**Hand-over note: customer visit, mini centrifuge**

A distributor to teaching and clinic laboratories needs a palm-sized mini centrifuge of the 3,000 rpm class. Its users spin droplets off the caps and walls of small tubes before opening them, dozens of times a day, for a few seconds to a minute each. Price decides this sale: it is a cheap product, at 10,000 a year.

**Tubes**
- Six capped 1.5 ml tubes: body 10.8 mm, rim 13 x 1.2 mm, 39 mm from tip to top of rim. Users load them in balance.
- Six 0.5 ml or six 0.2 ml tubes as well. These hang by their rims in standard 8.3 mm and 6.2 mm holes.
- At least 300 x g at the tips of six full 1.5 ml tubes.

**Use**
- One hand starts and stops a spin, with nothing to set and without holding the unit down.
- The rotor may be driven only with the lid shut; the drive must lose its power before the lid's front has opened 10 mm.
- The lid stays wherever it is left.
- It must not creep on the bench under a balanced load.

**Bench and surroundings**
- At most 130 mm wide, 150 mm deep and 115 mm high when shut, cord apart. Under 1 kg.
- Rooms from 5 to 40 °C. Left running by mistake, or with its rotor jammed, it must come to no harm.
- Wiped with water or 70% ethanol. One spilt 1.5 ml tube must not reach a bare live part.
- The rotor comes off for washing without opening the unit.

**Supply**
220 V, 50 Hz, earthed three-pin plug to GB 1002. Safety to IEC 61010-1.

**The maker**
A plastics moulder that also assembles small mains appliances by hand. Its toolroom has no slanted slides.

---

## What six full tubes ask for

A two-pole motor on 50 Hz has a nominal speed of 3,000 rpm. I allow for slip to about 2,750 rpm (288 rad/s) under load. For 300 x g the tips must then run at 300 x 9.81 / 288² = 35.5 mm radius or more.

A full tube weighs about 2.5 g. At 3,000 rpm, with all of that at a 42.7 mm tip radius, it pulls 0.0025 x 314² x 0.0427 = 10.5 N. That is more than the whole unit weighs, so balanced loading matters. A tube that breaks loose carries at most 0.5 x 0.0025 x 13.4² = 0.22 J, which the lid must stop.

## Choices that set the layout

| Question | Chosen | Loses, and why |
|---|---|---|
| Drive | Shaded-pole mains motor: speed set by the supply, no electronics | Low-voltage brushed motor: lighter, but needs a power supply, and its speed follows voltage and load |
| Motor's place | Under the rotor | Beside it: lower, but it needs a belt and pulleys, and adds 61 mm of motor to the 87 mm that the tubes sweep |
| Tube angle | 45° | Upright: droplets go to the side wall, not the tip. Flat: nothing holds a tube at rest |
| Start and stop | Lid presses a switch | Push button: still needs a lid switch, and a second action |
| Holding the lid | Drag in the hinge pins | Leaning past upright alone: falls shut from half open |
| Holding the rotor | Set screw on the shaft's flat | Push fit: no positive hold. Top nut: the shaft would need a thread |

## A rotor that works at rest and at speed

With the seats at 16 mm radius and 45°, the tips lie at 16 + 37.8 x 0.707 = 42.7 mm. That gives 430 x g at nominal speed and about 360 x g at 2,750 rpm.

Each hole is 11 mm, for the 10.8 mm body, with a flat seat square to it. The lead-in opens to 12 mm, so the 13 mm rim bears on a ring up to 0.5 mm wide. The part of the pull that runs along the tube is 10.5 x 0.707 = 7.4 N; over about 19 mm² that is 0.4 MPa.

The same pull swings the tube upward. A skirt lies over it, 0.25 mm from the body, and reaches about 19 mm down from the seat. At rest the tube wants to droop instead, so a rib under each hole cradles it. Sleeves with the outside of a 1.5 ml tube adapt the holes to smaller ones.

## Stacking the height

From the housing's bottom rim: 1.8 mm clearance, 5 mm fan, 1.2 mm gap, 30 mm motor, 1.5 mm seat, 2.5 mm deck. That puts the deck at 42 mm. The rotor's stem starts 6.5 mm above it, and the domed lid clears the spinning caps by 3 mm. With plate and feet the unit is 103 mm high.

## A lid that is also the switch

Two coiled spring pins, 2.7 mm when free, sit in 2.5 mm holes through the posts and the lid's four ears. I estimate 175 N mm of drag. At the tab, 125 mm away, that is 1.4 N, against 0.35 N of lid weight and 0.45 N of switch spring. So there is no catch.

Lifting takes up to 1.75 N at the start. The unit comes nearest to tipping at the end, when the tab is 176 mm above the bench and still takes 1.3 N: 1.3 x 176 = 229 N mm about the rear feet. Against that stand 8.3 N x 43 mm = 357 N mm of the unit's weight, less some 60 N mm for the lid, which now hangs behind those feet. So it stays down.

A blade inside the lid's front wall presses the switch lever. The front is where the lid travels furthest, so the lever is wholly free after some 3 mm of lift.

Left bare, the lever would let a finger start the rotor with the lid open. So a guard covers it, and the blade reaches it through a 3.5 mm slot. The lever is only 13 mm long, which keeps it 2.5 mm inside the guard's top and front. Behind a slot of up to 4 mm, ISO 13857 asks for 2 mm.

There is no brake, so the rotor coasts after the lid is lifted. The label is to tell users to lift the lid just ajar, which cuts the power, and to open it fully only once the rotor stands still; its print isn't in the model yet. The run-down time is to be tested.

## Heat from a 15 W motor

A radial fan draws air through 85 holes of 2 mm in the base plate (267 mm²) and drives it out through 16 rear slots (about 400 mm²). I expect the frame to settle 45 K above the room. The 75 °C cut-out, within 3 K, opens at 78 °C at the latest, under the 80 °C I allow the deck. That leaves 2 K for the heat that the coil still gives off once the fan has stopped, which is not worked out yet; if it takes more, the cut-out needs a lower rating.

## Spills above, mains below

The switch stands in a closed pocket, is sealed to IP67 and is bedded in silicone, which also closes the lead hole. A rubber collar round the shaft rises 4.5 mm above the deck; 1.5 ml spread over the deck is about 0.13 mm deep. The motor's exposed screws touch its frame, which is earthed.

## Getting the rotor off

The set screw lies 10.3 mm above the deck and is reached between two tubes. A key's 15.5 mm short arm would strike the deck if it swung over it. The long-series key, 91.5 mm, carries it outside the housing's corners.

## Staying put at 46 Hz

The motor is screwed hard to a deck with two 8 mm ribs each way, set just outside its face and coil. The softness is in the feet. I estimate sway at 33 Hz, rocking at 75 Hz and the deck at 78 Hz, with the rotor running between at 46 Hz.

## Pieces and how they are made

| Piece | Material | Process | What it asks of the shape |
|---|---|---|---|
| Housing | ABS V0 | Injection moulding | 1° draft, cored bosses, side holes on straight slides |
| Lid | PC | Injection moulding | Even wall; only the pin holes need slides |
| Switch guard | ABS V0 | Injection moulding | Hollow and slot formed in the straight draw |
| Rotor | PA6-GF30 | Injection moulding over the hub | Tube holes formed in the straight draw, so their full bore is short; opposite gates for balance |
| Sleeves | PP | Injection moulding | Draft inside and out |
| Hub | Brass C360 | Turning, drilling, tapping | Bore and collar in one chucking |
| Base plate | Steel DC01 | Stamping, powder coating | 2.3 mm webs in 1.5 mm sheet; bare earth point |
| Feet; shaft collar | NR; NBR | Compression moulding | Parting on a flat face |
| Label | PET film | Die cutting | Flat, one hole |

At 10,000 a year I expect the moulds and the compound die to pay back, though no sum shows it yet, and most assembly is screws, snaps and push-on tabs. Only the fuse holder is soldered.

Bought: motor with fan and cut-out, switch, lamp, fuse holder, cord and bushing, spring pins, fasteners and key.

## Order of assembly

1. Label, lamp and fuse holder.
2. Switch into its pocket, then the guard, cemented to the deck over it. Its lip centres it only sideways, so a jig sets it lengthwise: 1 mm too far forward, and it meets the lid's blade.
3. Collar, then motor from below, with its screws from above.
4. Cord and wiring. Each earth lug goes under its own nut on the base plate's stud.
5. Base plate, feet and base screws.
6. Rotor and set screw.
7. Lid and hinge pins, then the electrical tests.
8. Sleeves and key into the box.

## Against the brief

| Target | Verdict |
|---|---|
| Six 1.5 ml tubes; 0.5 and 0.2 ml | Met: 11 mm holes for the 10.8 mm body, six sleeves of each size with 8.3 and 6.2 mm holes |
| 300 x g loaded | About 360 x g if slip is as estimated; to be tested |
| One hand, nothing to set | 1.75 N at most by estimate, and the unit stays down; to be tested |
| Driven only with the lid shut; power gone before 10 mm | Power: met, lever free at some 3 mm of lift. Lid shut: missed; the lever is out of a finger's reach with the lid open, but not out of a pen's |
| Lid stays where left | At the tab, drag is four times the pull of the lid's weight by estimate; to be tested, also after wear and ethanol |
| No creeping | To be tested |
| 130 x 150 x 115 mm | Met: 114 x 135 x 103 mm, over tab and hinge posts |
| Under 1 kg | Met: about 0.85 kg, of which motor and fan 398 g |
| Left running or jammed | To be tested, with the deck's peak after the cut-out has opened |
| 5 to 40 °C | At 40 °C the cut-out may open after a rise of 72 - 40 = 32 K; whether a day's short spins stay below that is to be tested |
| Wiping; spilt tube | To be tested |
| Rotor off from outside | Met, with the supplied key |
| 220 V, GB 1002 plug | Met |
| IEC 61010-1 | To be tested; the test house must also accept a warning, and no lid lock, for the coasting rotor |
| Dozens of spins a day | Not shown: the distributor must name the years of service, and switch, pins and motor be checked against them |
| Low price | Not costed: tools, parts and labour must be priced before release, and the distributor asked for a target |

Open points and limits of use:
- Whoever ignores the label and throws the lid wide open has a coasting rotor in the open. If the test house refuses the warning, a lid lock or a brake must be added.
- A pen or pipette tip pushed into the guard's slot can still start the rotor with the lid open. The lid needs a switch that no tip can work, such as one worked by a magnet, unless distributor and test house allow this one; both are still to be asked.
- Left running in a room above about 72 - 45 = 27 °C, the unit may cut out.
- Bounce and twist on the feet lie at an estimated 56 to 59 Hz, near the running speed, though unbalance hardly drives them. If the unit creeps in the test, the feet's stiffness must change.
- The switch pocket can hold a spill, and a cloth doesn't reach under the guard. The pocket has to be rinsed with ethanol through the slot, with the plug out, and left to dry. The distributor is still to be asked whether that will do; if not, the guard must be made to come off.
- An ordinary short key will not do for the rotor.

design.py (build123d, millimetres) builds the pieces and their assembly, and ends with product, the parts list, where each made piece names the folder of its shop programs. Its other words: bodies: what moves as one, the first standing still; joins: how the copies of a body hold; joints: a tree, each at 0 in the pose drawn; after: joints that move first; holds_by: the pair that keeps a setting, or hand, or load; stops: copies that meet at the end of a range; followers: pushed along until they touch; order: each copy with the way it comes from, and how far; show: about six seconds of the product at work; comes_out: pulls right out; beside: lies by the product; yearly: how many are made in a year; spec: the ratings, loads, sizes and flows of such a product; harnesses: wires and cables with their ends, holds and runs, cut to length; tolerances: datums, sizes and fits that matter, by piece. Part 1 of 2:

FILE: design.py
"""Palm mini centrifuge: six 1.5 ml tubes, 3,000 rpm, started by shutting the lid."""
from math import cos, degrees, hypot, radians, sin, sqrt, tan

from build123d import *


DRAFT, RIB_DRAFT = 1, 0.6
SLOPE = tan(radians(DRAFT))
UP = (Align.CENTER, Align.CENTER, Align.MIN)
DOWN = (Align.CENTER, Align.CENTER, Align.MAX)

# Feet and base plate
FOOT_D, FOOT_H, FOOT_PITCH = 19, 8, 86
FOOT_RECESS_D, FOOT_FLOOR = 11, 4.8
SPACER_D, SPACER_L = 4.5, 4  # steel spacers take the screws' pull through the feet
PLATE_T, M3_CLEAR, WASHER_T = 1.5, 3.4, 0.5
VENT_D, VENT_PITCH, VENT_FIELD_R = 2, 4.3, 20  # air inlet under the fan, holes to IEC 61010-1, none under the coil
STUD_D, STUD_L, STUD_AT, LUG_T, NUT_H = 4, 12, (-42, -10), 0.8, 3.2  # earth stud, its ring lugs and nuts

# Housing, from its bottom rim
WIDTH, CORNER_R, WALL, LEDGE = 114, 10, 2.5, 38.5
DECK_W, DECK_L, DECK_R, DECK = 106.4, 105.6, 7, 42
SLOT_W, SLOT_L, SLOT_END = 7, 20.4, -33.5
SHAFT_HOLE_D, MOTOR_PITCH = 12, 27
LAMP_Z, LAMP_D = 23.5, 6
LABEL_W, LABEL_H, LABEL_T, LABEL_Z = 96, 36, 0.2, 18.7
BOSS_D, RIB_T, RIB_Z = 6, 1.2, 18
BOSS_BORES = (3.8, 0, 22), (2.4, 22, DECK - WALL)  # diameter, from, to: clearance, then the pilot, cored to the deck
DECK_RIBS, DECK_RIB_T, DECK_RIB_H = (38, 43), 1.5, 8  # two ribs each way, round the motor
PAD_H, PAD_D, PAD_RING_D = 1.5, 7, 33  # the motor's seat: a ring and two screw pads
CORD_X, CORD_Z, CORD_D, BUSH_D, BUSH_FLATS = 4, 13, 5.1, 11, 9.7  # double-D strain relief
FUSE_X, FUSE_Z, FUSE_D, FUSE_FLAT = -26, 16, 12, 5.1  # M12 fuse holder with a flat against turning
OUTLETS, OUTLET_PITCH, OUTLET_W, OUTLET_L, OUTLETS_AT = 8, 4, 2, 13, [(0, 27.5), (29, 13)]  # air outlets

# Hinges
HINGE_X, HINGE_Y, EAR_R, EAR_T, EAR_PLAY = 35, 65.5, 3.25, 2.5, 0.3
POST_W, POST_FRONT, POST_BACK, POST_R, POST_WALL = 11, 62.5, 72, 4.5, 3.2
POST_FOOT, POST_HEEL = 25, 32  # the gusset under the post
PIN_HOLE_D, PIN_L, PIN_GRIP = 2.5, 18, 0.02  # ISO 8751 coiled spring pin, 2.7 when free: its drag in the ears holds the lid
HINGE_LIFT = 0.3  # the shut lid lands at the front first
LID_OPEN = 92

# Lid, from its rim
LID_W, LID_R, LID_H, LID_WALL = 112, 9.8, 21, 2.5
DOME_R = 49
DOME_TOP = 55  # 3 clear of the spinning tubes
TAB_R, TAB_Z, NOTCH_W, NOTCH_H = 7, 15, 8.4, 3
BLADE_T, BLADE_Z, BLADE_Y = 1.5, 3.8, -46.4  # it presses the switch lever through the guard's slot
MARK_D, MARKS = 6, (90, 68)

# Sealed subminiature lever microswitch, from the middle of its top
SWITCH_L, SWITCH_W, SWITCH_H, SWITCH_SUNK = 19.8, 6.4, 9.7, 1.5
LEADS_Y, LEAD_PITCH, LEAD_HOLE_D, POCKET_WALL = 6.5, 1.8, 4.4, 1.4
LEVER_Y, LEVER_Z, LEVER_L, LEVER_W, LEVER_T, LEVER_RISE = 7.5, 0.6, 13, 3.8, 0.3, 14

# Switch guard, from the deck
GUARD_W, GUARD_FRONT, GUARD_LIP = 11, -51.5, 1
GUARD_BLOCKS = (-31.5, 3.5), (-44.2, 5.5)  # back, height: low under the tubes
GUARD_ROOMS = (SLOT_W, SLOT_END, -38.2, 2), (5, -38, -49.9, 2), (5, -45.4, -49.9, 3.5), (3.5, -45.4, -53, 6)  # width, back, front, height; the last is the slot

# Shaded-pole motor, 61 frame, from its mounting face
MOTOR_H, STACK, STACK_T, STACK_SHIFT, BRIDGE_T, FACE_D = 30, 61, 10, 11.5, 5, 35
COIL_X, COIL = 35, (26, 38, 26)
SHAFT_D, SHAFT_FLAT, SHAFT_CHAMFER, CAGE_D = 4, 1.5, 0.8, 30
PUSH_ON, COIL_TABS_X, COIL_TABS_Z, EARTH_TAB_Y = (6.4, 4.8, 0.8), (27, 37), -24, -22  # IEC 61210 tabs, in reach from below
FAN_D, FAN_DISC_D, FAN_HUB_D, FAN_H, FAN_T, FAN_GAP, BLADES, BLADE_L = 58, 44, 8, 5, 1, 1.2, 9, 14
FLANGE_D, FLANGE_T, NECK_D, NECK_H = 15, 1.8, 8.5, 4.5  # shaft collar; its flange is squeezed to the pads' height

# Rotor and hub, from the foot of the stem
ROTOR_GAP, ROTOR_H, STEM_R, CROWN_R, CROWN_Z = 6.5, 31, 7.5, 6, 20
RIM_R, SKIRT_R, SKIRT_Z = 27.5, 35, 17
ROTOR_WALL, SKIRT_T = 3.5, 2.4
PLACES, PHASE, TILT = 6, 42, 45
HOLE_D = 11  # standard rotor hole for a 1.5 ml tube
SEAT_R, SEAT_Z = 16, 26.6  # middle of the underside of a tube's rim
LAND_D, LAND_FOOT_D, LAND_H, LEAD_IN = 13.6, 17, 1.5, 0.5  # a flat seat under each tube's rim, square to the hole
HOLE_DEPTH, CRADLE_R, CRADLE_Z = 12, 19.5, 14.3  # a rib under each hole keeps the resting tube from drooping
HUB_D, HUB_COLLAR, KNURL_D, HUB_H, GRUB_Z = 11, 7.5, 8, 17.5, 3.8
HUB_BORE, HUB_DRILL_D, HUB_REAMED = 13, 3.8, 12.5
INDEX_D, INDEX_DEPTH, INDEX_AT = 1.5, 2, (-3.9, 0)  # a dowel in the rotor's mould turns the hub to its side pin

# Standard 1.5 ml microtube
TUBE_D, TUBE_L, TUBE_CONE, TUBE_RIM_D, TUBE_RIM_T, CAP_T = 10.8, 39, 18, 13, 1.2, 1.4

# Sleeves for 0.5 and 0.2 ml tubes: outside as a 1.5 ml tube, and the standard hole inside
SLEEVE_L, SLEEVE_MOUTHS = 15, {"0.5": (8.3, 0.5), "0.2": (6.2, 0.1)}  # diameter and lead-in

# Hex key for the set screw, ISO 2936 long series: its short arm swings clear of the housing
KEY_AF, KEY_LONG, KEY_SHORT, KEY_BEND_R = 1.5, 91.5, 15.5, 2.5

# Levels and places in the product
BASE_Z = FOOT_H + PLATE_T
DECK_Z = BASE_Z + DECK
MOTOR_Z = DECK_Z - WALL - PAD_H
ROTOR_Z = DECK_Z + ROTOR_GAP
PIN_Z = LEDGE + HINGE_LIFT + EAR_R
HINGE_Z = BASE_Z + PIN_Z
SWITCH_Y, SWITCH_FLOOR = SLOT_END - SLOT_L / 2, DECK - SWITCH_SUNK - SWITCH_H
SWITCH_AT = Vector(0, SWITCH_Y, DECK_Z - SWITCH_SUNK)
CORNERS = [(x * FOOT_PITCH / 2, y * FOOT_PITCH / 2) for x in (-1, 1) for y in (-1, 1)]
EARS_X = [x * HINGE_X + e * (POST_W / 2 + EAR_PLAY + EAR_T / 2) for x in (-1, 1) for e in (-1, 1)]
MOUNTS = [(x * MOTOR_PITCH / 2, 0) for x in (-1, 1)]
COIL_TABS = [Pos(x, -COIL[1] / 2 - PUSH_ON[0], COIL_TABS_Z) * Rot(Z=90) for x in COIL_TABS_X]  # by their tips
EARTH_TAB = Pos(STACK_SHIFT - STACK / 2 - PUSH_ON[0], EARTH_TAB_Y, -MOTOR_H / 2)
VENT_GRID = [((i + j % 2 / 2) * VENT_PITCH, j * VENT_PITCH * sin(radians(60))) for i in range(-6, 7) for j in range(-6, 7)]
VENT_PLACES = [at for at in VENT_GRID if hypot(*at) < VENT_FIELD_R]
ROTOR = Pos(Z=ROTOR_Z) * Rot(Z=PHASE)
SEAT = Pos(SEAT_R, 0, SEAT_Z) * Rot(Y=-TILT)
SEATS = [Rot(Z=(i - 0.5) * 360 / PLACES) * SEAT for i in range(PLACES)]
GRUB = Pos(Z=GRUB_Z) * Rot(Y=90)  # between two tubes

# The dish and the skirt are cones at 45 degrees: r - z and r + z are constant on them
DISH = SEAT_R - SEAT_Z + 1.26  # the dish meets each seat at its sides
UNDER_DISH = DISH + ROTOR_WALL * sqrt(2)
UNDER_SKIRT = SEAT_R + SEAT_Z + (HOLE_D / 2 + 0.15) * sqrt(2)  # the skirt keeps the spinning tubes from swinging up
SKIRT = UNDER_SKIRT + SKIRT_T * sqrt(2)


def on_wall(side, x, z):
    """A place on the housing's front (-1) or rear (1) wall, its z pointing outward."""
    return Pos(x, side * (WIDTH / 2 - z * SLOPE), BASE_Z + z) * Rot(X=-side * (90 - DRAFT))


def housing_room():
    """The hollow inside the housing."""
    with BuildPart() as room:
        with BuildSketch():
            RectangleRounded(WIDTH - 2 * WALL, WIDTH - 2 * WALL, CORNER_R - WALL)
        extrude(amount=LEDGE - WALL, taper=DRAFT)
        fillet(room.edges().group_by(Axis.Z)[-1], 0.8)
        with BuildSketch(Plane.XY.offset(LEDGE - WALL)):
            RectangleRounded(DECK_W - 2 * WALL, DECK_L - 2 * WALL, DECK_R - WALL)
        extrude(amount=DECK - LEDGE, taper=5)
        fillet(room.edges().group_by(Axis.Z)[-1], 0.8)
    return room.part


def hinge_post():
    """A channel, open to the rear and rounded in front; the open lid's rear wall lies on its top, out to its square rear edge."""
    root, lean = WIDTH / 2 - WALL / 2 - LEDGE * SLOPE, radians(LID_OPEN - 90 - DRAFT)
    reach = HINGE_Y - LID_W / 2 + EAR_R * SLOPE
    top = [(y, PIN_Z + reach / cos(lean) - (y - HINGE_Y) * tan(lean)) for y in (POST_FRONT + 0.2, POST_BACK)]
    with BuildPart() as post:
        with BuildSketch(Plane.YZ) as side:
            Polygon((root, POST_FOOT), (POST_BACK, POST_HEEL), top[1], top[0], (POST_FRONT, LEDGE), (root, LEDGE), align=None)
            fillet(side.vertices().sort_by(Axis.Y)[-1], POST_R)
        extrude(amount=POST_W, both=True)
        with BuildSketch(Plane.XZ.offset(-root)):
            Rectangle(POST_W + 0.2, 4 * LEDGE)
        extrude(amount=-20, taper=RIB_DRAFT, mode=Mode.INTERSECT)
        for floor, ceiling in ((root, LEDGE - 2.2), (HINGE_Y, top[1][1] - POST_WALL)):
            with BuildSketch(Plane.XZ.offset(-POST_BACK)):
                with Locations((0, ceiling - LEDGE / 2)):
                    RectangleRounded(POST_W - 2 * POST_WALL, LEDGE, 1.5)
            extrude(amount=POST_BACK - floor, taper=DRAFT, mode=Mode.SUBTRACT)
        with Locations((0, HINGE_Y, PIN_Z)):
            Cylinder(PIN_HOLE_D / 2, 2 * POST_W, rotation=(0, 90, 0), mode=Mode.SUBTRACT)
    return post.part


def switch_pocket():
    """A closed well: its floor sets the switch's height and keeps spills out of the housing."""
    with BuildPart() as pocket:
        with BuildSketch(Plane.XY.offset(DECK)):
            with Locations((0, SWITCH_Y)):
                Rectangle(SLOT_W, SLOT_L)
        extrude(amount=SWITCH_FLOOR - DECK, taper=RIB_DRAFT)
    return pocket.part


def housing_core():
    """The hollow, less the bosses and ribs that stand in it."""
    ceiling, room = DECK - WALL, housing_room()
    with BuildPart() as core:
        add(room)
        with BuildSketch():
            with Locations(*CORNERS):
                Circle(BOSS_D / 2)
        extrude(amount=ceiling, taper=-RIB_DRAFT, mode=Mode.SUBTRACT)
        with BuildSketch(Plane.XY.offset(RIB_Z)):  # ribs tie the bosses to the corners
            with PolarLocations(hypot(*CORNERS[0]), 4, start_angle=45):
                Rectangle(20, RIB_T, align=(Align.MIN, Align.CENTER))
        extrude(amount=ceiling - RIB_Z, taper=-RIB_DRAFT, mode=Mode.SUBTRACT)
        for bore, start, end in BOSS_BORES:
            with BuildSketch(Plane.XY.offset(start)):
                with Locations(*CORNERS):
                    Circle(bore / 2)
            extrude(amount=end - start, taper=RIB_DRAFT)
        for size, pitch, count in (((DECK_RIB_T, WIDTH), (DECK_RIBS[0], 0), (2, 1)), ((WIDTH, DECK_RIB_T), (0, DECK_RIBS[1]), (1, 2))):
            with BuildSketch(Plane.XY.offset(ceiling)):
                with GridLocations(*pitch, *count):
                    Rectangle(*size)
            extrude(amount=-DECK_RIB_H, taper=RIB_DRAFT, mode=Mode.SUBTRACT)
        with BuildSketch(Plane.XY.offset(ceiling)):  # motor seat
            Circle(PAD_RING_D / 2)
            Circle(PAD_RING_D / 2 - DECK_RIB_T, mode=Mode.SUBTRACT)
            with Locations(*MOUNTS):
                Circle(PAD_D / 2)
        extrude(amount=-PAD_H, mode=Mode.SUBTRACT)
        with BuildSketch(Plane.XY.offset(ceiling)):  # walls and floor of the switch's pocket
            with Locations((0, SWITCH_Y)):
                Rectangle(SLOT_W + 2 * POCKET_WALL, SLOT_L + 2 * POCKET_WALL)
        extrude(amount=SWITCH_FLOOR - POCKET_WALL - ceiling, taper=RIB_DRAFT, mode=Mode.SUBTRACT)
        with Locations((0, SWITCH_Y + LEADS_Y, SWITCH_FLOOR)):
            Cylinder(LEAD_HOLE_D / 2, POCKET_WALL, align=DOWN)
    return core.part


def make_housing():
    """The ledge stops the shut lid. The motor is screwed hard to the ribbed deck, which rings well above the running speed."""
    core, post, pocket = housing_core(), hinge_post(), switch_pocket()
    with BuildPart() as housing:
        with BuildSketch():
            RectangleRounded(WIDTH, WIDTH, CORNER_R)
        extrude(amount=LEDGE, taper=DRAFT)
        fillet(housing.edges().group_by(Axis.Z)[-1], 1)
        with BuildSketch(Plane.XY.offset(LEDGE)):
            RectangleRounded(DECK_W, DECK_L, DECK_R)
        extrude(amount=DECK - LEDGE, taper=DRAFT)
        fillet(housing.edges().group_by(Axis.Z)[-1], 1)
        with Locations((-HINGE_X, 0), (HINGE_X, 0)):
            add(post)
        add(core, mode=Mode.SUBTRACT)
        # Openings in the deck
        add(pocket, mode=Mode.SUBTRACT)
        with BuildSketch(Plane.XY.offset(DECK)):
            Circle(SHAFT_HOLE_D / 2)
            with Locations(*MOUNTS):
                Circle(M3_CLEAR / 2)
        extrude(amount=-WALL - PAD_H, mode=Mode.SUBTRACT)
        # Openings in the front and rear walls
        with BuildSketch(Plane.XZ.offset(WIDTH / 2)):
            with Locations((0, LAMP_Z)):
                Circle(LAMP_D / 2 + 0.1)
        extrude(amount=-2 * WALL, mode=Mode.SUBTRACT)
        with BuildSketch(Plane.XZ.offset(-WIDTH / 2)):
            with Locations((CORD_X, CORD_Z)):
                Circle(BUSH_D / 2 + 0.1)
                Rectangle(BUSH_FLATS + 0.2, 2 * BUSH_D, mode=Mode.INTERSECT)
            with Locations((FUSE_X, FUSE_Z)):
                Circle(FUSE_D / 2 + 0.1)
            with Locations((FUSE_X + FUSE_FLAT + 0.1, FUSE_Z)):
                Rectangle(2, FUSE_D, align=(Align.MIN, Align.CENTER), mode=Mode.SUBTRACT)
            with Locations(*OUTLETS_AT), GridLocations(OUTLET_PITCH, 0, OUTLETS, 1):
                SlotOverall(OUTLET_L, OUTLET_W, rotation=90)
        extrude(amount=2 * WALL, mode=Mode.SUBTRACT)
    return housing.part


def dome(base_r, top):
    """A spherical cap that stands on the underside of the lid's top."""
    rise = top - (LID_H - LID_WALL)
    radius = (base_r**2 + rise**2) / (2 * rise)
    with BuildPart() as cap:
        with BuildSketch(Plane.XZ):
            with BuildLine():
                RadiusArc((0, top), (base_r, top - rise), radius)
                Polyline((base_r, top - rise), (0, top - rise), (0, top))
            make_face()
        revolve()
    return cap.part


def lid_room():
    """The hollow inside the lid."""
    cap = dome(DOME_R, DOME_TOP - LID_WALL)
    with BuildPart() as room:
        with BuildSketch():
            RectangleRounded(LID_W - 2 * LID_WALL, LID_W - 2 * LID_WALL, LID_R - LID_WALL)
        extrude(amount=LID_H - LID_WALL, taper=DRAFT)
        fillet(room.edges().group_by(Axis.Z)[-1], 1)
        add(cap)
        with BuildSketch(Plane.XY.offset(BLADE_Z)):  # the blade stands in the hollow, on the front wall
            with Locations((0, BLADE_Y)):
                Rectangle(BLADE_T, LID_W / 2 + BLADE_Y, align=(Align.CENTER, Align.MAX))
        extrude(amount=DOME_TOP / 2, taper=-RIB_DRAFT, mode=Mode.SUBTRACT)
        with Locations((0, 0, LID_H - LID_WALL)):  # ejector marks
            with GridLocations(*MARKS, 2, 2):
                Cylinder(MARK_D / 2, 0.2)
            with GridLocations(*reversed(MARKS), 2, 2):
                Cylinder(MARK_D / 2, 0.2)
    return room.part


def hinge_ear():
    with BuildPart() as ear:
        with BuildSketch(Plane.YZ):
            with Locations((HINGE_Y, EAR_R)):
                Circle(EAR_R)
                Rectangle(HINGE_Y - LID_W / 2 + 1, 2 * EAR_R, align=(Align.MAX, Align.CENTER))
                Circle(PIN_HOLE_D / 2, mode=Mode.SUBTRACT)
        extrude(amount=EAR_T, both=True)
        with BuildSketch(Plane.XZ):  # draft both ways from the pin's level
            lean = EAR_R * SLOPE
            Polygon(*[(s * (EAR_T / 2 - lean * abs(k)), EAR_R * (1 + s * k)) for s in (1, -1) for k in (-1, 0, 1)], align=None)
        extrude(amount=-2 * HINGE_Y, mode=Mode.INTERSECT)
    return ear.part


def make_lid():
    """A square tray with a dome over the rotor. The pins' drag, 1.4 N at the tab, holds it open, ajar or shut on the switch."""
    cap, room, ear = dome(DOME_R + LID_WALL + 0.1, DOME_TOP), lid_room(), hinge_ear()
    with BuildPart() as lid:
        with BuildSketch():
            RectangleRounded(LID_W, LID_W, LID_R)
        extrude(amount=LID_H, taper=DRAFT)
        fillet(lid.edges().group_by(Axis.Z)[-1], 3)
        add(cap)
        fillet(lid.edges(Select.NEW).filter_by(GeomType.CIRCLE), 1.5)
        # Finger tab, on a pad that drafts toward the rim
        with BuildSketch(Plane.XY.offset(TAB_Z)):
            with Locations((0, -LID_W / 2)):
                Circle(TAB_R)
        extrude(amount=LID_WALL)
        with BuildSketch(Plane.YZ):
            Polygon((-LID_W / 2 + 1, 0), (-LID_W / 2 + 1, TAB_Z), (-LID_W / 2 - TAB_Z * SLOPE, TAB_Z), (-LID_W / 2, 0), align=None)
        extrude(amount=TAB_R - 0.2, both=True)
        add(room, mode=Mode.SUBTRACT)
        # The notch clears the switch
        with BuildSketch(Plane.XZ.offset(LID_W / 2 + 1)):
            Trapezoid(NOTCH_W, NOTCH_H, 87, align=(Align.CENTER, Align.MIN))
        extrude(amount=-2 * LID_WALL, mode=Mode.SUBTRACT)
        with Locations(*[(x, 0) for x in EARS_X]):
            add(ear)
    return lid.part


def cradle():
    """A rib that grows from the dish's underside, along +x."""
    inside = UNDER_DISH - ROTOR_WALL / 2
    with BuildPart() as rib:
        with BuildSketch(Plane.XY.offset(CRADLE_Z)):
            Rectangle(CRADLE_R, SKIRT_T, align=(Align.MIN, Align.CENTER))
        extrude(amount=SEAT_Z - CRADLE_Z, taper=-DRAFT)
        with BuildSketch(Plane.XZ):
            Polygon((inside, 0), (RIM_R, 0), (RIM_R, RIM_R - inside), align=None)
        extrude(amount=SKIRT_T, both=True, mode=Mode.INTERSECT)
    return rib.part


def make_rotor():
    """A dish on a stem, with a cored rim and a skirt."""
    hub, rib, groove_z, groove_r = hub_blank(), cradle(), ROTOR_H - ROTOR_WALL + 0.4, RIM_R - SKIRT_T + 0.2
    groove = [(UNDER_DISH + groove_z, groove_z), (groove_r, groove_z), (groove_r + 0.2, UNDER_SKIRT - groove_r - 0.2)]
    lip, shoulder = (SKIRT_R, SKIRT - SKIRT_R), (RIM_R + 0.7, SKIRT - RIM_R - 0.7)
    rim = [(RIM_R, ROTOR_H), (DISH + ROTOR_H, ROTOR_H)]
    crown = [(CROWN_R, CROWN_R - DISH), (CROWN_R - 0.3, CROWN_Z)]
    neck = (STEM_R, STEM_R - UNDER_DISH)
    with BuildPart() as rotor:
        with BuildSketch(Plane.XZ) as section:
            Polygon((0, 0), (STEM_R - 0.2, 0), neck, *groove, (UNDER_SKIRT - SKIRT_Z, SKIRT_Z), (SKIRT_R + 0.05, SKIRT_Z), lip, shoulder, *rim, *crown, (0, CROWN_Z), align=None)
            for corners, radius in ((rim[:1], 3), (rim[1:], 2), ([neck, *groove[:2], lip, shoulder, *crown], 1)):
                fillet([section.vertices().sort_by_distance((*corner, 0))[0] for corner in corners], radius)
        revolve()
        with PolarLocations(0, PLACES, start_angle=180 / PLACES):
            add(rib)
        with Locations(*SEATS):  # the seats end flush with the rim
            Cone(LAND_FOOT_D / 2, LAND_D / 2, LAND_H, align=DOWN)
        split(bisect_by=Plane.XY.offset(ROTOR_H), keep=Keep.BOTTOM)
        with Locations(*SEATS):  # lead-ins, and bores that run on along the cradles
            Cone(HOLE_D / 2 - LEAD_IN, HOLE_D / 2 + LEAD_IN, 2 * LEAD_IN, align=DOWN, mode=Mode.SUBTRACT)
            Cylinder(HOLE_D / 2, HOLE_DEPTH, align=DOWN, mode=Mode.SUBTRACT)
        add(hub, mode=Mode.SUBTRACT)
        with Locations(GRUB):
            Cylinder(M3_CLEAR / 2, STEM_R + 1, align=UP, mode=Mode.SUBTRACT)
    return rotor.part


def hub_blank():
    """The hub's outside: a collar and a knurled spigot."""
    with BuildPart() as hub:
        Cylinder(HUB_D / 2, HUB_COLLAR, align=UP)
        Cylinder(KNURL_D / 2, HUB_H, align=UP)  # the knurl is drawn plain
        chamfer(hub.edges().sort_by(Axis.Z)[-1], 0.5)
    return hub.part


def make_hub():
    blank = hub_blank()
    with BuildPart() as hub:
        add(blank)
        with BuildSketch(Plane.XZ):  # reamed H7; the shaft's chamfered end bears on the flat floor
            Polygon((0, 0), (SHAFT_D / 2 + 0.4, 0), (SHAFT_D / 2, 0.4), (SHAFT_D / 2, HUB_REAMED), (HUB_DRILL_D / 2, HUB_REAMED),
                    (HUB_DRILL_D / 2, HUB_BORE), (0, HUB_BORE), align=None)
        revolve(mode=Mode.SUBTRACT)
        with Locations(GRUB):
            Cylinder(1.5, HUB_D, align=UP, mode=Mode.SUBTRACT)
        with Locations(INDEX_AT):
            Cylinder(INDEX_D / 2, INDEX_DEPTH, align=UP, mode=Mode.SUBTRACT)
    return hub.part


def make_sleeve(size):
    """It stands on its flange; the small tube hangs from that by its own rim."""
    (mouth, lead_in), lean = SLEEVE_MOUTHS[size], SLEEVE_L * tan(radians(RIB_DRAFT))
    with BuildPart() as sleeve:
        Cylinder(TUBE_RIM_D / 2, TUBE_RIM_T, align=UP)
        Cone(TUBE_D / 2, TUBE_D / 2 - lean, SLEEVE_L, align=UP)
        chamfer(sleeve.edges().sort_by(Axis.Z)[-1], 0.3)
        Cone(mouth / 2, mouth / 2 - lean, SLEEVE_L, align=UP, mode=Mode.SUBTRACT)
        chamfer(sleeve.edges().group_by(Axis.Z)[0].sort_by(SortBy.RADIUS)[0], lead_in)
    return sleeve.part


def make_switch_guard():
    """A hood over the switch lever: its slot lets in the lid's blade, but no fingertip."""
    with BuildPart() as guard:
        for back, height in GUARD_BLOCKS:
            with BuildSketch():
                with Locations((0, back)):
                    Rectangle(GUARD_W, back - GUARD_FRONT, align=(Align.CENTER, Align.MAX))
            extrude(amount=height, taper=DRAFT)
        with BuildSketch():  # a lip in the deck's slot centres the guard sideways; a jig sets it lengthwise
            with Locations((0, GUARD_ROOMS[0][2] - 0.2)):
                Rectangle(SLOT_W - 0.2, 12.8, align=(Align.CENTER, Align.MAX))
        extrude(amount=-GUARD_LIP)
        for width, back, front, height in GUARD_ROOMS:
            with BuildSketch(Plane.XY.offset(-GUARD_LIP)):
                with Locations((0, back)):
                    Rectangle(width, back - front, align=(Align.CENTER, Align.MAX))
            extrude(amount=GUARD_LIP + height, taper=RIB_DRAFT, mode=Mode.SUBTRACT)
    return guard.part


def make_base_plate():
    with BuildPart() as plate:
        with BuildSketch():
            RectangleRounded(WIDTH, WIDTH, CORNER_R)
            with Locations(*CORNERS):
                Circle(M3_CLEAR / 2, mode=Mode.SUBTRACT)
            with Locations(STUD_AT):
                Circle(STUD_D / 2, mode=Mode.SUBTRACT)
            with Locations(*VENT_PLACES):
                Circle(VENT_D / 2, mode=Mode.SUBTRACT)
        extrude(amount=PLATE_T)
    return plate.part


def make_foot():
    """40 Shore A: the unit sways at 33 Hz and rocks at 75 Hz or more; the rotor runs between the two, at 46 Hz."""
    with BuildPart() as foot:
        Cone(FOOT_D / 2 - 0.75, FOOT_D / 2, FOOT_H, align=UP)
        fillet(foot.edges().sort_by(Axis.Z)[0], 1.5)
        Cone(FOOT_RECESS_D / 2 + 0.2, FOOT_RECESS_D / 2, FOOT_H - FOOT_FLOOR, align=UP, mode=Mode.SUBTRACT)
        Cylinder(SPACER_D / 2, FOOT_H, align=UP, mode=Mode.SUBTRACT)
    return foot.part


def make_collar():
    """Its flange seals between motor and deck; its neck, clear of the shaft, rises above any spill under the rotor's stem."""
    with BuildPart() as collar:
        Cylinder(FLANGE_D / 2, FLANGE_T, align=UP)
        Cylinder(SHAFT_HOLE_D / 2, FLANGE_T + WALL + 0.6, align=UP)
        fillet(collar.edges().sort_by(Axis.Z)[-1], 0.5)
        Cone(NECK_D / 2 + 0.5, NECK_D / 2, FLANGE_T + WALL + NECK_H, align=UP)
        Cylinder(SHAFT_D / 2 + 1, FLANGE_T + WALL + NECK_H, align=UP, mode=Mode.SUBTRACT)
    return collar.part


def ring(bore, outside, thickness):
    with BuildPart() as part:
        with BuildSketch():
            Circle(outside / 2)
            Circle(bore / 2, mode=Mode.SUBTRACT)
        extrude(amount=thickness)
    return part.part


def make_label():
    with BuildPart() as label:
        with BuildSketch():
            RectangleRounded(LABEL_W, LABEL_H, 0.5)
            with Locations((0, LAMP_Z - LABEL_Z)):
                Circle(LAMP_D / 2 + 0.1, mode=Mode.SUBTRACT)
        extrude(amount=LABEL_T)
    return label.part


# Bought units
def make_motor():
    with BuildPart() as motor:
        with Locations((STACK_SHIFT, 0, -MOTOR_H / 2)):
            Box(STACK, STACK, STACK_T)
        fillet(motor.edges().filter_by(Axis.Z), 4)
        with Locations((COIL_X, 0, -MOTOR_H / 2)):
            Box(*COIL)
        with BuildSketch(Plane.YZ):  # the two bearing bridges
            with Locations((0, -MOTOR_H / 2)):
                RectangleRounded(CAGE_D + 7, MOTOR_H, 3)
                Rectangle(STACK - 5, STACK_T + 4)
                Rectangle(CAGE_D + 3, MOTOR_H - 2 * BRIDGE_T, mode=Mode.SUBTRACT)
        extrude(amount=7, both=True)
        Cylinder(FACE_D / 2, BRIDGE_T, align=DOWN)
        with Locations((0, 0, -MOTOR_H / 2)):
            Cylinder(CAGE_D / 2 + 0.3, STACK_T, mode=Mode.SUBTRACT)
        Cylinder(SHAFT_D / 2 + 0.02, MOTOR_H, align=DOWN, mode=Mode.SUBTRACT)
        with Locations(*MOUNTS):
            Cylinder(1.5, BRIDGE_T, align=DOWN, mode=Mode.SUBTRACT)
        with Locations(*COIL_TABS, EARTH_TAB), Locations((PUSH_ON[0] / 2, 0)):
            Box(*PUSH_ON)
            Cylinder(0.7, PUSH_ON[2], mode=Mode.SUBTRACT)  # the receptacle latches here
    return motor.part


def make_motor_shaft():
    tip = ROTOR_Z + HUB_BORE - MOTOR_Z
    with BuildPart() as shaft:
        with Locations((0, 0, tip)):
            Cylinder(SHAFT_D / 2 - 0.01, tip + MOTOR_H + FAN_GAP + FAN_H, align=DOWN)
        chamfer(shaft.edges().sort_by(Axis.Z)[-1], SHAFT_CHAMFER)
        with Locations((0, 0, -MOTOR_H / 2)):
            Cylinder(CAGE_D / 2, STACK_T + 4)
            Cylinder(4, MOTOR_H - 2 * BRIDGE_T - 0.2)
        with Locations(Pos(Z=ROTOR_Z - MOTOR_Z) * GRUB * Pos(Z=SHAFT_FLAT)):
            Box(5, SHAFT_D, 1, align=UP, mode=Mode.SUBTRACT)
    return shaft.part


def make_motor_fan():
    """Radial, closed toward the motor: it draws air through the base plate and throws it out under stack and coil."""
    with BuildPart() as fan:
        Cylinder(FAN_DISC_D / 2, FAN_T, align=DOWN)
        Cylinder(FAN_HUB_D / 2, FAN_H, align=DOWN)
        with PolarLocations(FAN_D / 2, BLADES):
            Box(BLADE_L, FAN_T, FAN_H, align=(Align.MAX, Align.CENTER, Align.MAX))
        Cylinder(SHAFT_D / 2 - 0.02, FAN_H, align=DOWN, mode=Mode.SUBTRACT)
    return fan.part


def make_switch():
    with BuildPart() as switch:
        Box(SWITCH_W, SWITCH_L, SWITCH_H, align=DOWN)
        with Locations((0, LEVER_Y, 0)):  # cheeks for the lever's pivot
            Box(SWITCH_W, 3, 2 * LEVER_Z + 0.2, align=UP)
            Box(LEVER_W + 0.2, 3, 2 * LEVER_Z + 0.2, align=UP, mode=Mode.SUBTRACT)
        with Locations((0, LEVER_Y, LEVER_Z)):
            Cylinder(0.35, SWITCH_W, rotation=(0, 90, 0), mode=Mode.SUBTRACT)
    return switch.part


def make_switch_lever():
    with BuildPart() as lever:
        with BuildSketch(Plane.YZ):
            Rectangle(LEVER_L - 3, LEVER_T, align=(Align.MAX, Align.CENTER))
            with BuildLine():
                SagittaArc((-LEVER_L, 0), (3.2 - LEVER_L, 0), 1)
            trace(line_width=LEVER_T)
        extrude(amount=LEVER_W / 2, both=True)
        Cylinder(0.3, SWITCH_W - 0.4, rotation=(0, 90, 0))
    return lever.part


def make_lamp():
    with BuildPart() as lamp:
        Cylinder(3.5, 3.5, align=UP)
        chamfer(lamp.edges().sort_by(Axis.Z)[-1], 0.4)
        Cylinder(LAMP_D / 2, 7.5, align=DOWN)
        Cylinder(2.5, 14, align=DOWN)
        Cylinder(2.6, 3.5, align=UP, mode=Mode.SUBTRACT)
    return lamp.part


def make_lamp_lens():
    with BuildPart() as lens:
        Cylinder(2.6, 3.5, align=UP)
        fillet(lens.edges().sort_by(Axis.Z)[-1], 1.5)
    return lens.part


def make_fuse_holder():
    with BuildPart() as holder:
        Cylinder(7.5, 2.5, align=UP)
        Cylinder(5.5, 8, align=UP)
        with Locations((0, 0, 8)):
            Box(1.2, 11, 1.5, align=DOWN, mode=Mode.SUBTRACT)
        Cylinder(FUSE_D / 2, 10, align=DOWN)
        with Locations((FUSE_FLAT + 1, 0)):
            Box(2, FUSE_D, 10, align=DOWN, mode=Mode.SUBTRACT)
        Cylinder(3.75, 22, align=DOWN)
        with Locations((0, 0, -22), Pos(0, 1.7, -16) * Rot(X=90)):  # end and side tags
            Box(2.8, 0.5, 4, align=DOWN)
    return holder.part


def make_strain_relief():
    with BuildPart() as bush:
        with BuildSketch(Plane.XZ):
            bore, neck = CORD_D / 2, BUSH_D / 2
            Polygon((bore, 4), (neck, 4), (neck + 1.3, 1.5), (neck + 1.3, 0), (neck, 0), (neck, -WALL), (neck + 0.6, -WALL), (neck - 1, -7), (bore, -7), align=None)
        revolve()
        with GridLocations(BUSH_FLATS + 2, 0, 2, 1):
            Box(2, BUSH_D, 7, align=DOWN, mode=Mode.SUBTRACT)
    return bush.part


def make_plug():
    """Three flat pins to GB 1002, 10 A 250 V; the cord leaves at the origin, toward -x."""
    with BuildPart() as plug:
        with BuildSketch(Plane.YZ):
            Circle(4.5)
        with BuildSketch(Plane.YZ.offset(18)):
            Circle(12)
        loft()
        with Locations((18, 0, 0)):
            Cylinder(14, 12, rotation=(0, 90, 0), align=UP)
        with Locations(Plane.YZ.offset(30) * Pos(Y=-3)):
            with Locations((0, 10.3)):  # earth
                Box(1.5, 6.4, 21, align=UP)
            with PolarLocations(7.9, 2, start_angle=210, angular_range=240):  # live and neutral
                Box(1.5, 6.4, 18, align=UP)
    return plug.part


def make_tube():
    """Capped; the origin is under the rim, the cap's hinge toward +x."""
    tip, top = TUBE_RIM_T - TUBE_L, TUBE_RIM_T + CAP_T
    with BuildPart() as tube:
        with BuildSketch(Plane.XZ) as section:
            Polygon((0, tip), (1.9, tip), (TUBE_D / 2 - 0.1, tip + TUBE_CONE), (TUBE_D / 2, 0), (TUBE_RIM_D / 2, 0), (TUBE_RIM_D / 2, TUBE_RIM_T), (0, TUBE_RIM_T), align=None)
            fillet(section.vertices().sort_by_distance((1.9, tip, 0))[0], 2)
            Polygon((0, tip + 1), (1.2, tip + 1), (4.4, tip + TUBE_CONE), (4.5, -1.5), (0, -1.5), align=None, mode=Mode.SUBTRACT)
        revolve()
        with BuildSketch(Plane.XY.offset(TUBE_RIM_T)):
            Circle(TUBE_RIM_D / 2 - 0.1)
            Polygon((-3, 5.6), (-9, 2.3), (-9, -2.3), (-3, -5.6), align=None)
        extrude(amount=CAP_T)
        with BuildSketch(Plane.XZ):
            with Locations((7, top / 2)):
                SlotOverall(5, top - 0.2)
                SlotOverall(4, top - 1.2, mode=Mode.SUBTRACT)
        extrude(amount=2.1, both=True)
        with Locations((0, 0, top)):
            Cylinder(3.8, 3, align=DOWN, mode=Mode.SUBTRACT)
    return tube.part


# Standard parts
def pan_screw(d, length, head_d, head_h, point=0):
    with BuildPart() as screw:
        Cylinder(head_d / 2, head_h, align=UP)
        fillet(screw.edges().sort_by(Axis.Z)[-1], head_h / 2)
        with Locations((0, 0, head_h)):  # cross recess
            Box(d, d / 4, head_h / 2, align=DOWN, mode=Mode.SUBTRACT)
            Box(d / 4, d, head_h / 2, align=DOWN, mode=Mode.SUBTRACT)
        Cylinder(d / 2, length, align=DOWN)
        if point:
            chamfer(screw.edges().sort_by(Axis.Z)[0], point)
    return screw.part


def set_screw(d, length):
    with BuildPart() as screw:
        Cylinder(d / 2, length, align=DOWN)
        chamfer(screw.edges().sort_by(Axis.Z)[0], d / 8)
        with BuildSketch():
            RegularPolygon(d / 4, 6, major_radius=False)
        extrude(amount=-d / 2, mode=Mode.SUBTRACT)
    return screw.part


def hex_key():
    """From the tip of its long arm, which runs along +y; it lies on a flat."""
    corner = KEY_AF / sqrt(3)
    with BuildPart() as key:
        with BuildLine():
            FilletPolyline((0, 0), (0, KEY_LONG - corner), (corner - KEY_SHORT, KEY_LONG - corner), radius=KEY_BEND_R)
        with BuildSketch(Plane.XZ):
            RegularPolygon(corner, 6)
        sweep()
    return key.part


def nut(d, across, height):
    with BuildPart() as part:
        with BuildSketch():
            RegularPolygon(across / 2, 6, major_radius=False)
            Circle(d / 2, mode=Mode.SUBTRACT)
        extrude(amount=height)
    return part.part


def pin(d, length, bore=0):
    with BuildPart() as part:
        Cylinder(d / 2, length, align=UP)
        chamfer(part.edges().filter_by(GeomType.CIRCLE), d / 10)
        if bore:
            Cylinder(bore / 2, length, align=UP, mode=Mode.SUBTRACT)
    return part.part

LAMP, BUSH, FUSE = on_wall(-1, 0, LAMP_Z), on_wall(1, CORD_X, CORD_Z), on_wall(1, FUSE_X, FUSE_Z)
LID = Pos(0, HINGE_Y, HINGE_Z) * Rot(X=degrees(HINGE_LIFT / (HINGE_Y + LID_W / 2)) - LID_OPEN) * Pos(0, -HINGE_Y, -EAR_R)
LEVER_AT = SWITCH_AT + (0, LEVER_Y, LEVER_Z)
PLUG_AT = Vector(34, 86, 14)
SLEEVE_PLACES = [[Pos(WIDTH / 2 + x, 14 * i - 6) for i in range(PLACES)] for x in (8, 22)]  # on the bench beside the housing
KEY_AT = Vector(WIDTH / 2 + 32, 12, KEY_AF / 2)  # by the sleeves, as it must be out of the rotor for a run
EARTH_LUGS = BASE_Z + WASHER_T, BASE_Z + WASHER_T + LUG_T + NUT_H  # the cord's lug has a nut of its own; the motor's lies above it
SET_SCREW, LOOSEN = ROTOR * GRUB * Pos(Z=SHAFT_FLAT + 5), 3 * 360
TUBE_PLACES = [ROTOR * seat for seat in SEATS]
TUBES = ["Pink tube-1", "Blue tube-1", "Green tube-1", "Pink tube-2", "Blue tube-2", "Blue tube-3"]

if __name__ == "__main__":
    tube, foot, hinge_pin = make_tube(), make_foot(), pin(PIN_HOLE_D + PIN_GRIP, PIN_L, 1.8)
    washer, spacer, flip = ring(3.2, 7, WASHER_T), ring(3.2, SPACER_D, SPACER_L), Rot(X=180)
    behind = Pos(Z=-WALL) * flip
    assembly = Compound(children=[
        Pos(Z=BASE_Z) * make_housing(),  # Housing-1
        on_wall(-1, 0, LABEL_Z) * make_label(),  # Label-1
        LID * make_lid(),  # Lid-1
        *[Pos(s * HINGE_X - PIN_L / 2, HINGE_Y, HINGE_Z) * Rot(Y=90) * hinge_pin for s in (-1, 1)],  # Hinge pin
        Pos(Z=MOTOR_Z) * make_motor(),  # Motor-1
        Pos(Z=MOTOR_Z) * Rot(Z=PHASE) * make_motor_shaft(),  # Motor shaft-1
        Pos(Z=MOTOR_Z - MOTOR_H - FAN_GAP) * make_motor_fan(),  # Motor fan-1
        Pos(Z=DECK_Z - WALL - FLANGE_T) * make_collar(),  # Shaft collar-1
        *[Pos(x, y, DECK_Z) * washer for x, y in MOUNTS],  # Motor washer
        *[Pos(x, y, DECK_Z + WASHER_T) * washer for x, y in MOUNTS],  # Wave washer
        *[Pos(x, y, DECK_Z + 2 * WASHER_T) * pan_screw(3, 10, 5.6, 2.4) for x, y in MOUNTS],  # Motor screw
        ROTOR * make_rotor(),  # Rotor-1
        ROTOR * make_hub(),  # Hub-1
        SET_SCREW * set_screw(3, 5),  # Set screw-1
        *[TUBE_PLACES[i] * tube for i in (0, 3)],  # Pink tube
        *[TUBE_PLACES[i] * tube for i in (1, 4, 5)],  # Blue tube
        TUBE_PLACES[2] * tube,  # Green tube-1
        *[at * make_sleeve("0.5") for at in SLEEVE_PLACES[0]],  # Large sleeve
        *[at * make_sleeve("0.2") for at in SLEEVE_PLACES[1]],  # Small sleeve
        Pos(KEY_AT) * hex_key(),  # Hex key-1
        Pos(SWITCH_AT) * make_switch(),  # Switch-1
        Pos(LEVER_AT) * Rot(X=-LEVER_RISE) * make_switch_lever(),  # Switch lever-1
        Pos(Z=DECK_Z) * make_switch_guard(),  # Switch guard-1
        LAMP * Pos(Z=LABEL_T) * make_lamp(),  # Lamp-1
        LAMP * Pos(Z=LABEL_T) * make_lamp_lens(),  # Lamp lens-1
        LAMP * behind * nut(LAMP_D, 8, 2),  # Lamp nut-1
        FUSE * make_fuse_holder(),  # Fuse holder-1
        FUSE * behind * nut(FUSE_D, 18, 6),  # Fuse nut-1
        BUSH * make_strain_relief(),  # Strain relief-1
        Pos(PLUG_AT) * make_plug(),  # Mains plug-1
        Pos(Z=FOOT_H) * make_base_plate(),  # Base plate-1
        Pos(*STUD_AT, FOOT_H) * pin(STUD_D, STUD_L),  # Earth stud-1
        *[Pos(*STUD_AT, z) * ring(4.3, 8, WASHER_T) for z in (BASE_Z, EARTH_LUGS[1] + LUG_T)],  # Earth washer
        *[Pos(*STUD_AT, z + LUG_T) * nut(STUD_D, 7, NUT_H) for z in (EARTH_LUGS[0], EARTH_LUGS[1] + WASHER_T)],  # Earth nut
        *[Pos(x, y) * foot for x, y in CORNERS],  # Foot
        *[Pos(x, y, FOOT_H) * flip * spacer for x, y in CORNERS],  # Foot spacer
        *[Pos(x, y, FOOT_H - SPACER_L) * flip * washer for x, y in CORNERS],  # Foot washer
        *[Pos(x, y, FOOT_H - SPACER_L - WASHER_T) * flip * pan_screw(2.9, 38, 5.5, 2.4, 1.1) for x, y in CORNERS],  # Base screw
    ])

# Run without end, the fan keeps the motor's frame about 45 K over the room; the cut-out, on the frame, opens within 3 K of its rating and guards the deck
MOTOR = "shaded-pole motor 61 x 10 with fan, 220 V 50 Hz 15 W 3000 rpm, 75 C thermal cut-out and thermal fuse"
SWITCH = "sealed IP67 microswitch 20 x 10 x 6.4 with 13 mm lever and potted leads, normally open, 3 A 250 V, 0.5 N"
NEON = "neon indicator lamp 220 V 0.2 W with resistor, chromed plastic bezel M6"
MICROTUBE = {"bought": "microtube 1.5 ml", "material": "PP medical", "grams": 1, "prop": True}

ABOVE, BELOW, LEFT, RIGHT, FRONT, BACK = (0, 0, 1), (0, 0, -1), (-1, 0, 0), (1, 0, 0), (0, -1, 0), (0, 1, 0)


def copies(piece, count):
    return [f"{piece}-{i + 1}" for i in range(count)]


def put(what, way, travel):
    return {"put": what, "from": way, "travel": travel}


def spot(place, *local):
    return (place * Pos(*local)).position


SLEEVES = copies("Large sleeve", PLACES) + copies("Small sleeve", PLACES)
# The four ears drag on the pins with about 175 N mm, 1.4 N at the tab; the lid weighs 0.35 N there
LID_DRAG = [*[[hinge_pin, "Lid-1"] for hinge_pin in copies("Hinge pin", 2)], "spring of the bought switch"]
CAP_HINGE = spot(TUBE_PLACES[1], 8.5, 0, TUBE_RIM_T)
TAB = spot(LID, 0, -LID_W / 2 - TAB_R / 2, TAB_Z)

# Live: plug, fuse, lid switch, motor. The lamp lies across the supply, behind the fuse. Earth: stud, then the motor's frame.
# The cord's earth core is left at full length, with a loop taped to the side wall, so that it is the last to take a pull.
# Only the fuse holder is soldered; each of its tags has a short heat-shrink sleeve, which is not drawn
AMPS = 0.15
LIVE_END, NEUTRAL_END, FRAME_END = [
    {"on": "Motor-1", "by": "spade 4.8", "at": tab.position + (0, 0, MOTOR_Z), "out": -tab.x_axis.direction, "row": tab.y_axis.direction}
    for tab in (*COIL_TABS, EARTH_TAB)]
MAINS = {
    "name": "Mains",
    "after": "Strain relief-1",
    "ends": {
        "plug": {"on": "Mains plug-1", "by": "mould", "at": PLUG_AT, "out": LEFT},
        "strip": {"by": "strip", "at": spot(BUSH, 0, 0, -9.5), "along": -BUSH.z_axis.direction},
        "fuse_in": {"on": "Fuse holder-1", "by": "solder", "at": spot(FUSE, 0, 0, -26), "out": FRONT},
        "fuse_out": {"on": "Fuse holder-1", "by": "solder", "at": spot(FUSE, -1.4, 4.6, -16), "out": LEFT},
        "lamp": {"on": "Lamp-1", "by": "lead", "at": spot(LAMP, 0, 0, LABEL_T - 14), "out": BACK, "row": RIGHT, "pitch": LEAD_PITCH},
        "neutral": NEUTRAL_END,
        "frame": FRAME_END,
        "earth": {"on": "Earth stud-1", "by": "ring M4", "at": [*STUD_AT, EARTH_LUGS[0]], "out": BACK, "row": ABOVE},
        "bond": {"on": "Earth stud-1", "by": "ring M4", "at": [*STUD_AT, EARTH_LUGS[1]], "out": FRONT, "row": ABOVE},
    },
    "holds": {
        "relief": {"by": "Strain relief-1", "at": spot(BUSH, 0, 0, -1.5), "along": -BUSH.z_axis.direction},
        "rear": {"at": [-43, 28, 34], "along": [-1, -2, 0]},
        "side": {"by": "tape", "on": "Housing-1", "at": [-52, 0, 28], "along": FRONT},
        "front": {"by": "tape", "on": "Housing-1", "at": [-24, -52, 22], "along": RIGHT},
        "loop_in": {"by": "tape", "on": "Housing-1", "at": [-53, -10, 23], "along": FRONT},
        "loop_out": {"by": "tape", "on": "Housing-1", "at": [-53, 0, 15], "along": BACK},
    },
    "runs": [
        ["plug", 52, [14, 81, 18], "relief", 8, "strip", 60, [-3, 39, 27], [-26, 39, 35], "rear", 32, "side", 68, [-49, -28, 25], [-36, -37, 23], "front", 72, [10, -50, 21], [32, -48, 23], "neutral"],
        ["rear", 37, [-38, 17, 29], [-28, 20, 26], "fuse_in"],
        ["side", 55, [-46, 26, 22], "fuse_out"],
        ["rear", 44, [-47, 8, 26], "loop_in", 70, [-53, -35, 25], [-53, -35, 15], "loop_out", 62, [-53, 26, 14], [-42, 26, 12], "earth"],
        ["bond", 72, [-40, -32, 20], [-30, -30, 22], [-32, -14, 23], [-44, -14, 29], "frame"],
        ["front", 38, [-8, -42, 24], [-2, -37, 28], "lamp"],
    ],
    "cables": [{"kind": "3x0.5 mains cable", "d": CORD_D, "from": "plug", "to": "strip",
                "cores": [["L", "1", "1", "brown", AMPS], ["N", "2", "2", "blue", AMPS], ["PE", "3", "3", "green-yellow", 0]]}],
    "wires": [
        ["L", "strip.1", "fuse_in.1", "0.5 mm2 brown", AMPS],
        ["N", "strip.2", "neutral.1", "0.5 mm2 blue", AMPS],
        ["L fused", "fuse_out.1", "lamp.1", "AWG24 brown", 0.001],
        ["N", "neutral.1", "lamp.2", "AWG24 blue", 0.001],
        ["PE", "strip.3", "earth.1", "0.5 mm2 green-yellow"],
        ["PE", "bond.1", "frame.1", "0.5 mm2 green-yellow"],
    ],
}
SWITCH_LEADS = {
    "name": "Switch leads",
    "after": "Strain relief-1",
    "ends": {
        "switch": {"on": "Switch-1", "by": "lead", "at": SWITCH_AT + (0, LEADS_Y, -SWITCH_H), "out": BELOW, "row": RIGHT, "pitch": LEAD_PITCH},
        "fuse": {"on": "Fuse holder-1", "by": "solder", "at": spot(FUSE, 0, 5.7, -16), "out": [-1, -1, -1]},
        "live": {**LIVE_END, "fitted_in_place": True},  # crimped once the lead is through the pocket's floor
    },
    "holds": {"wall": {"by": "tape", "on": "Housing-1", "at": [-52.5, 0, 36], "along": BACK}},
    "runs": [
        ["switch", 85, [-8, -37, 35], [-34, -36, 37], [-50, -24, 38], "wall", 65, [-50, 22, 26], [-40, 31, 17], "fuse"],
        ["switch", 60, [7, -37, 34], [18, -42, 38], [27, -49, 33], "live"],
    ],
    "wires": [["L fused", "fuse.1", "switch.1", "AWG22 brown", AMPS], ["L switched", "switch.2", "live.1", "AWG22 black", AMPS]],
}

product = {
    "name": "Palm mini centrifuge, 6 x 1.5 ml, 3000 rpm",
    "yearly": 10000,
    "pieces": {
        "Housing": {"folder": "housing", "material": "ABS V0", "finish": "#f1efe6 plastic"},
        "Lid": {"folder": "lid", "material": "PC", "finish": "clear"},
        "Rotor": {"folder": "rotor", "material": "PA6-GF30", "finish": "black plastic"},
        "Hub": {"folder": "hub", "material": "brass C360", "finish": "brass"},
        "Base plate": {"folder": "base_plate", "material": "steel DC01", "finish": "black paint"},
        "Foot": {"folder": "foot", "material": "rubber NR", "finish": "black rubber"},
        "Shaft collar": {"folder": "shaft_collar", "material": "rubber NBR", "finish": "black rubber"},
        "Switch guard": {"folder": "switch_guard", "material": "ABS V0", "finish": "#f1efe6 plastic"},
        "Large sleeve": {"folder": "large_sleeve", "material": "PP", "finish": "#e9e9e2 plastic"},
        "Small sleeve": {"folder": "small_sleeve", "material": "PP", "finish": "#e9e9e2 plastic"},
        "Label": {"folder": "label", "material": "PET", "finish": "#d9dce3 plastic"},
        "Motor": {"bought": MOTOR, "material": "steel", "finish": "zinc steel", "grams": 330,
                  "threads": [{"male": False, "d": 3, "pitch": 0.5, "from": [x, y, 0], "to": [x, y, -BRIDGE_T]} for x, y in MOUNTS]},
        "Motor shaft": {"bought": MOTOR, "material": "steel", "finish": "steel", "grams": 65},
        "Motor fan": {"bought": MOTOR, "material": "PA6 V0", "finish": "black plastic", "grams": 2.5},
        "Switch": {"bought": SWITCH, "material": "PBT-GF30 V0", "finish": "black plastic", "grams": 2},
        "Switch lever": {"bought": SWITCH, "material": "stainless spring steel 301", "finish": "chrome", "grams": 0.14},
        "Lamp": {"bought": NEON, "material": "PC V0", "finish": "chrome", "grams": 1.5,
                 "threads": [{"male": True, "d": LAMP_D, "pitch": 0.75, "from": [0, 0, 0], "to": [0, 0, -7.5]}]},
        "Lamp lens": {"bought": NEON, "material": "PC", "finish": "#3a0a0c plastic", "grams": 0.1},
        "Fuse holder": {"bought": "panel fuse holder with fuse 5 x 20, T 0.5 A 250 V", "material": "bakelite", "finish": "black plastic", "grams": 5,
                        "threads": [{"male": True, "d": FUSE_D, "pitch": 1, "from": [0, 0, 0], "to": [0, 0, -10]}]},
        "Strain relief": {"bought": "snap-in strain relief bushing (cord clamp and grommet), 11 mm hole", "material": "PA6", "finish": "black plastic", "grams": 1},
        "Mains plug": {"bought": "moulded three-pin mains plug 10 A 250 V", "material": "PVC", "finish": "black plastic", "grams": 30},
        "Pink tube": {**MICROTUBE, "finish": "#e8489f plastic"},
        "Blue tube": {**MICROTUBE, "finish": "#5fbfdc plastic"},
        "Green tube": {**MICROTUBE, "finish": "#45cfc8 plastic"},
        "Hinge pin": {"bought": "coiled spring pin ISO 8751 2.5 x 18", "material": "stainless spring steel 301", "finish": "steel"},
        "Set screw": {"bought": "ISO4026 M3x5 with locking patch"},
        "Hex key": {"bought": "hex key ISO 2936 1.5 long, proof torque 820 N mm", "material": "steel", "finish": "blackened steel", "grams": 1.6},
        "Motor screw": {"bought": "ISO7045 M3x10 with locking patch"},
        "Wave washer": {"bought": "DIN137 M3"},
        "Motor washer": {"bought": "ISO7089 M3"},
        # Both panel nuts get a dab of locking varnish, which is not drawn
        "Lamp nut": {"bought": "panel nut M6 x 0.75, 8 across flats", "material": "brass", "finish": "nickel",
                     "threads": [{"male": False, "d": LAMP_D, "pitch": 0.75, "from": [0, 0, 0], "to": [0, 0, 2]}]},
        "Fuse nut": {"bought": "ISO4035 M12x1"},
        "Earth stud": {"bought": "STUD M4x12"},
        "Earth washer": {"bought": "serrated washer DIN 6798 A 4.3", "material": "spring steel", "finish": "zinc steel"},
        "Earth nut": {"bought": "ISO4032 M4"},
        "Foot spacer": {"bought": "spacer 3.2 x 4.5 x 4", "material": "steel", "finish": "zinc steel", "grams": 0.25},
        "Foot washer": {"bought": "ISO7089 M3"},
        "Base screw": {"bought": "TAPPING 2.9x38"},
    },
    "bodies": {
        "case": ["Housing-1"],
        "lid": ["Lid-1"],
        "lever": ["Switch lever-1"],
        "shaft": ["Motor shaft-1", "Motor fan-1"],
        "rotor": ["Rotor-1", "Hub-1"],
        "set screw": ["Set screw-1"],
        **{f"tube {i + 1}": [tube] for i, tube in enumerate(TUBES)},
    },
    "joins": [
        ["Label-1", "Housing-1", "glue"],
        ["Switch-1", "Housing-1", "glue"],  # bedded on the pocket's floor in neutral-cure silicone, which seals the leads' hole
        ["Switch guard-1", "Housing-1", "glue"],  # solvent cement, ABS to ABS
        ["Strain relief-1", "Housing-1", "snap"],
        ["Earth stud-1", "Base plate-1", "press"],
        ["Rotor-1", "Hub-1", "overmould"],
        *[[hinge_pin, "Housing-1", "press"] for hinge_pin in copies("Hinge pin", 2)],
    ],
    "joints": [
        {"name": "lid", "type": "hinge", "on": "case", "moves": "lid", "at": [0, HINGE_Y, HINGE_Z], "axis": [1, 0, 0], "range": [0, LID_OPEN], "holds_by": ["Hinge pin-1", "Lid-1"]},
        {"name": "switch", "type": "hinge", "on": "case", "moves": "lever", "at": LEVER_AT, "axis": [1, 0, 0], "range": [0, LEVER_RISE + 1]},
        {"name": "motor", "type": "hinge", "on": "case", "moves": "shaft", "at": [0, 0, MOTOR_Z], "axis": [0, 0, 1]},
        {"name": "rotor off", "type": "slide", "on": "shaft", "moves": "rotor", "at": [0, 0, ROTOR_Z], "axis": [0, 0, 1], "range": [0, HUB_BORE],
         "after": {"set screw": LOOSEN}, "holds_by": "hand", "comes_out": True},
        {"name": "set screw", "type": "screw", "on": "rotor", "moves": "set screw", "at": SET_SCREW.position, "axis": SET_SCREW.z_axis.direction,
         "pitch": 0.5, "range": [0, 3 * LOOSEN], "comes_out": True},
        *[{"name": f"tube {i + 1}", "type": "slide", "on": "rotor", "moves": f"tube {i + 1}", "at": seat.position,
           "axis": seat.z_axis.direction, "range": [0, TUBE_L], "comes_out": True} for i, seat in enumerate(TUBE_PLACES)],
    ],
    "stops": [
        *[{"joint": "lid", "at": at, "between": ["Lid-1", "Housing-1"]} for at in (0, LID_OPEN)],
        {"joint": "rotor off", "at": 0, "between": ["Hub-1", "Motor shaft-1"]},
        {"joint": "set screw", "at": 0, "between": ["Set screw-1", "Motor shaft-1"]},
        *[{"joint": f"tube {i + 1}", "at": 0, "between": [tube, "Rotor-1"]} for i, tube in enumerate(TUBES)],
    ],
    "followers": [{"joint": "switch", "between": ["Switch lever-1", "Lid-1"], "toward": -1}],
    "tolerances": {"Hub": {"general": "ISO 2768-mK", "datums": [[0, HUB_D / 2 - 1, 0], [0, SHAFT_D / 2, HUB_COLLAR]], "features": [{"at": [0, SHAFT_D / 2, HUB_COLLAR], "size": "H7"}]}},
    "harnesses": [MAINS, SWITCH_LEADS],
    "beside": ["Mains plug-1", *SLEEVES, "Hex key-1"],
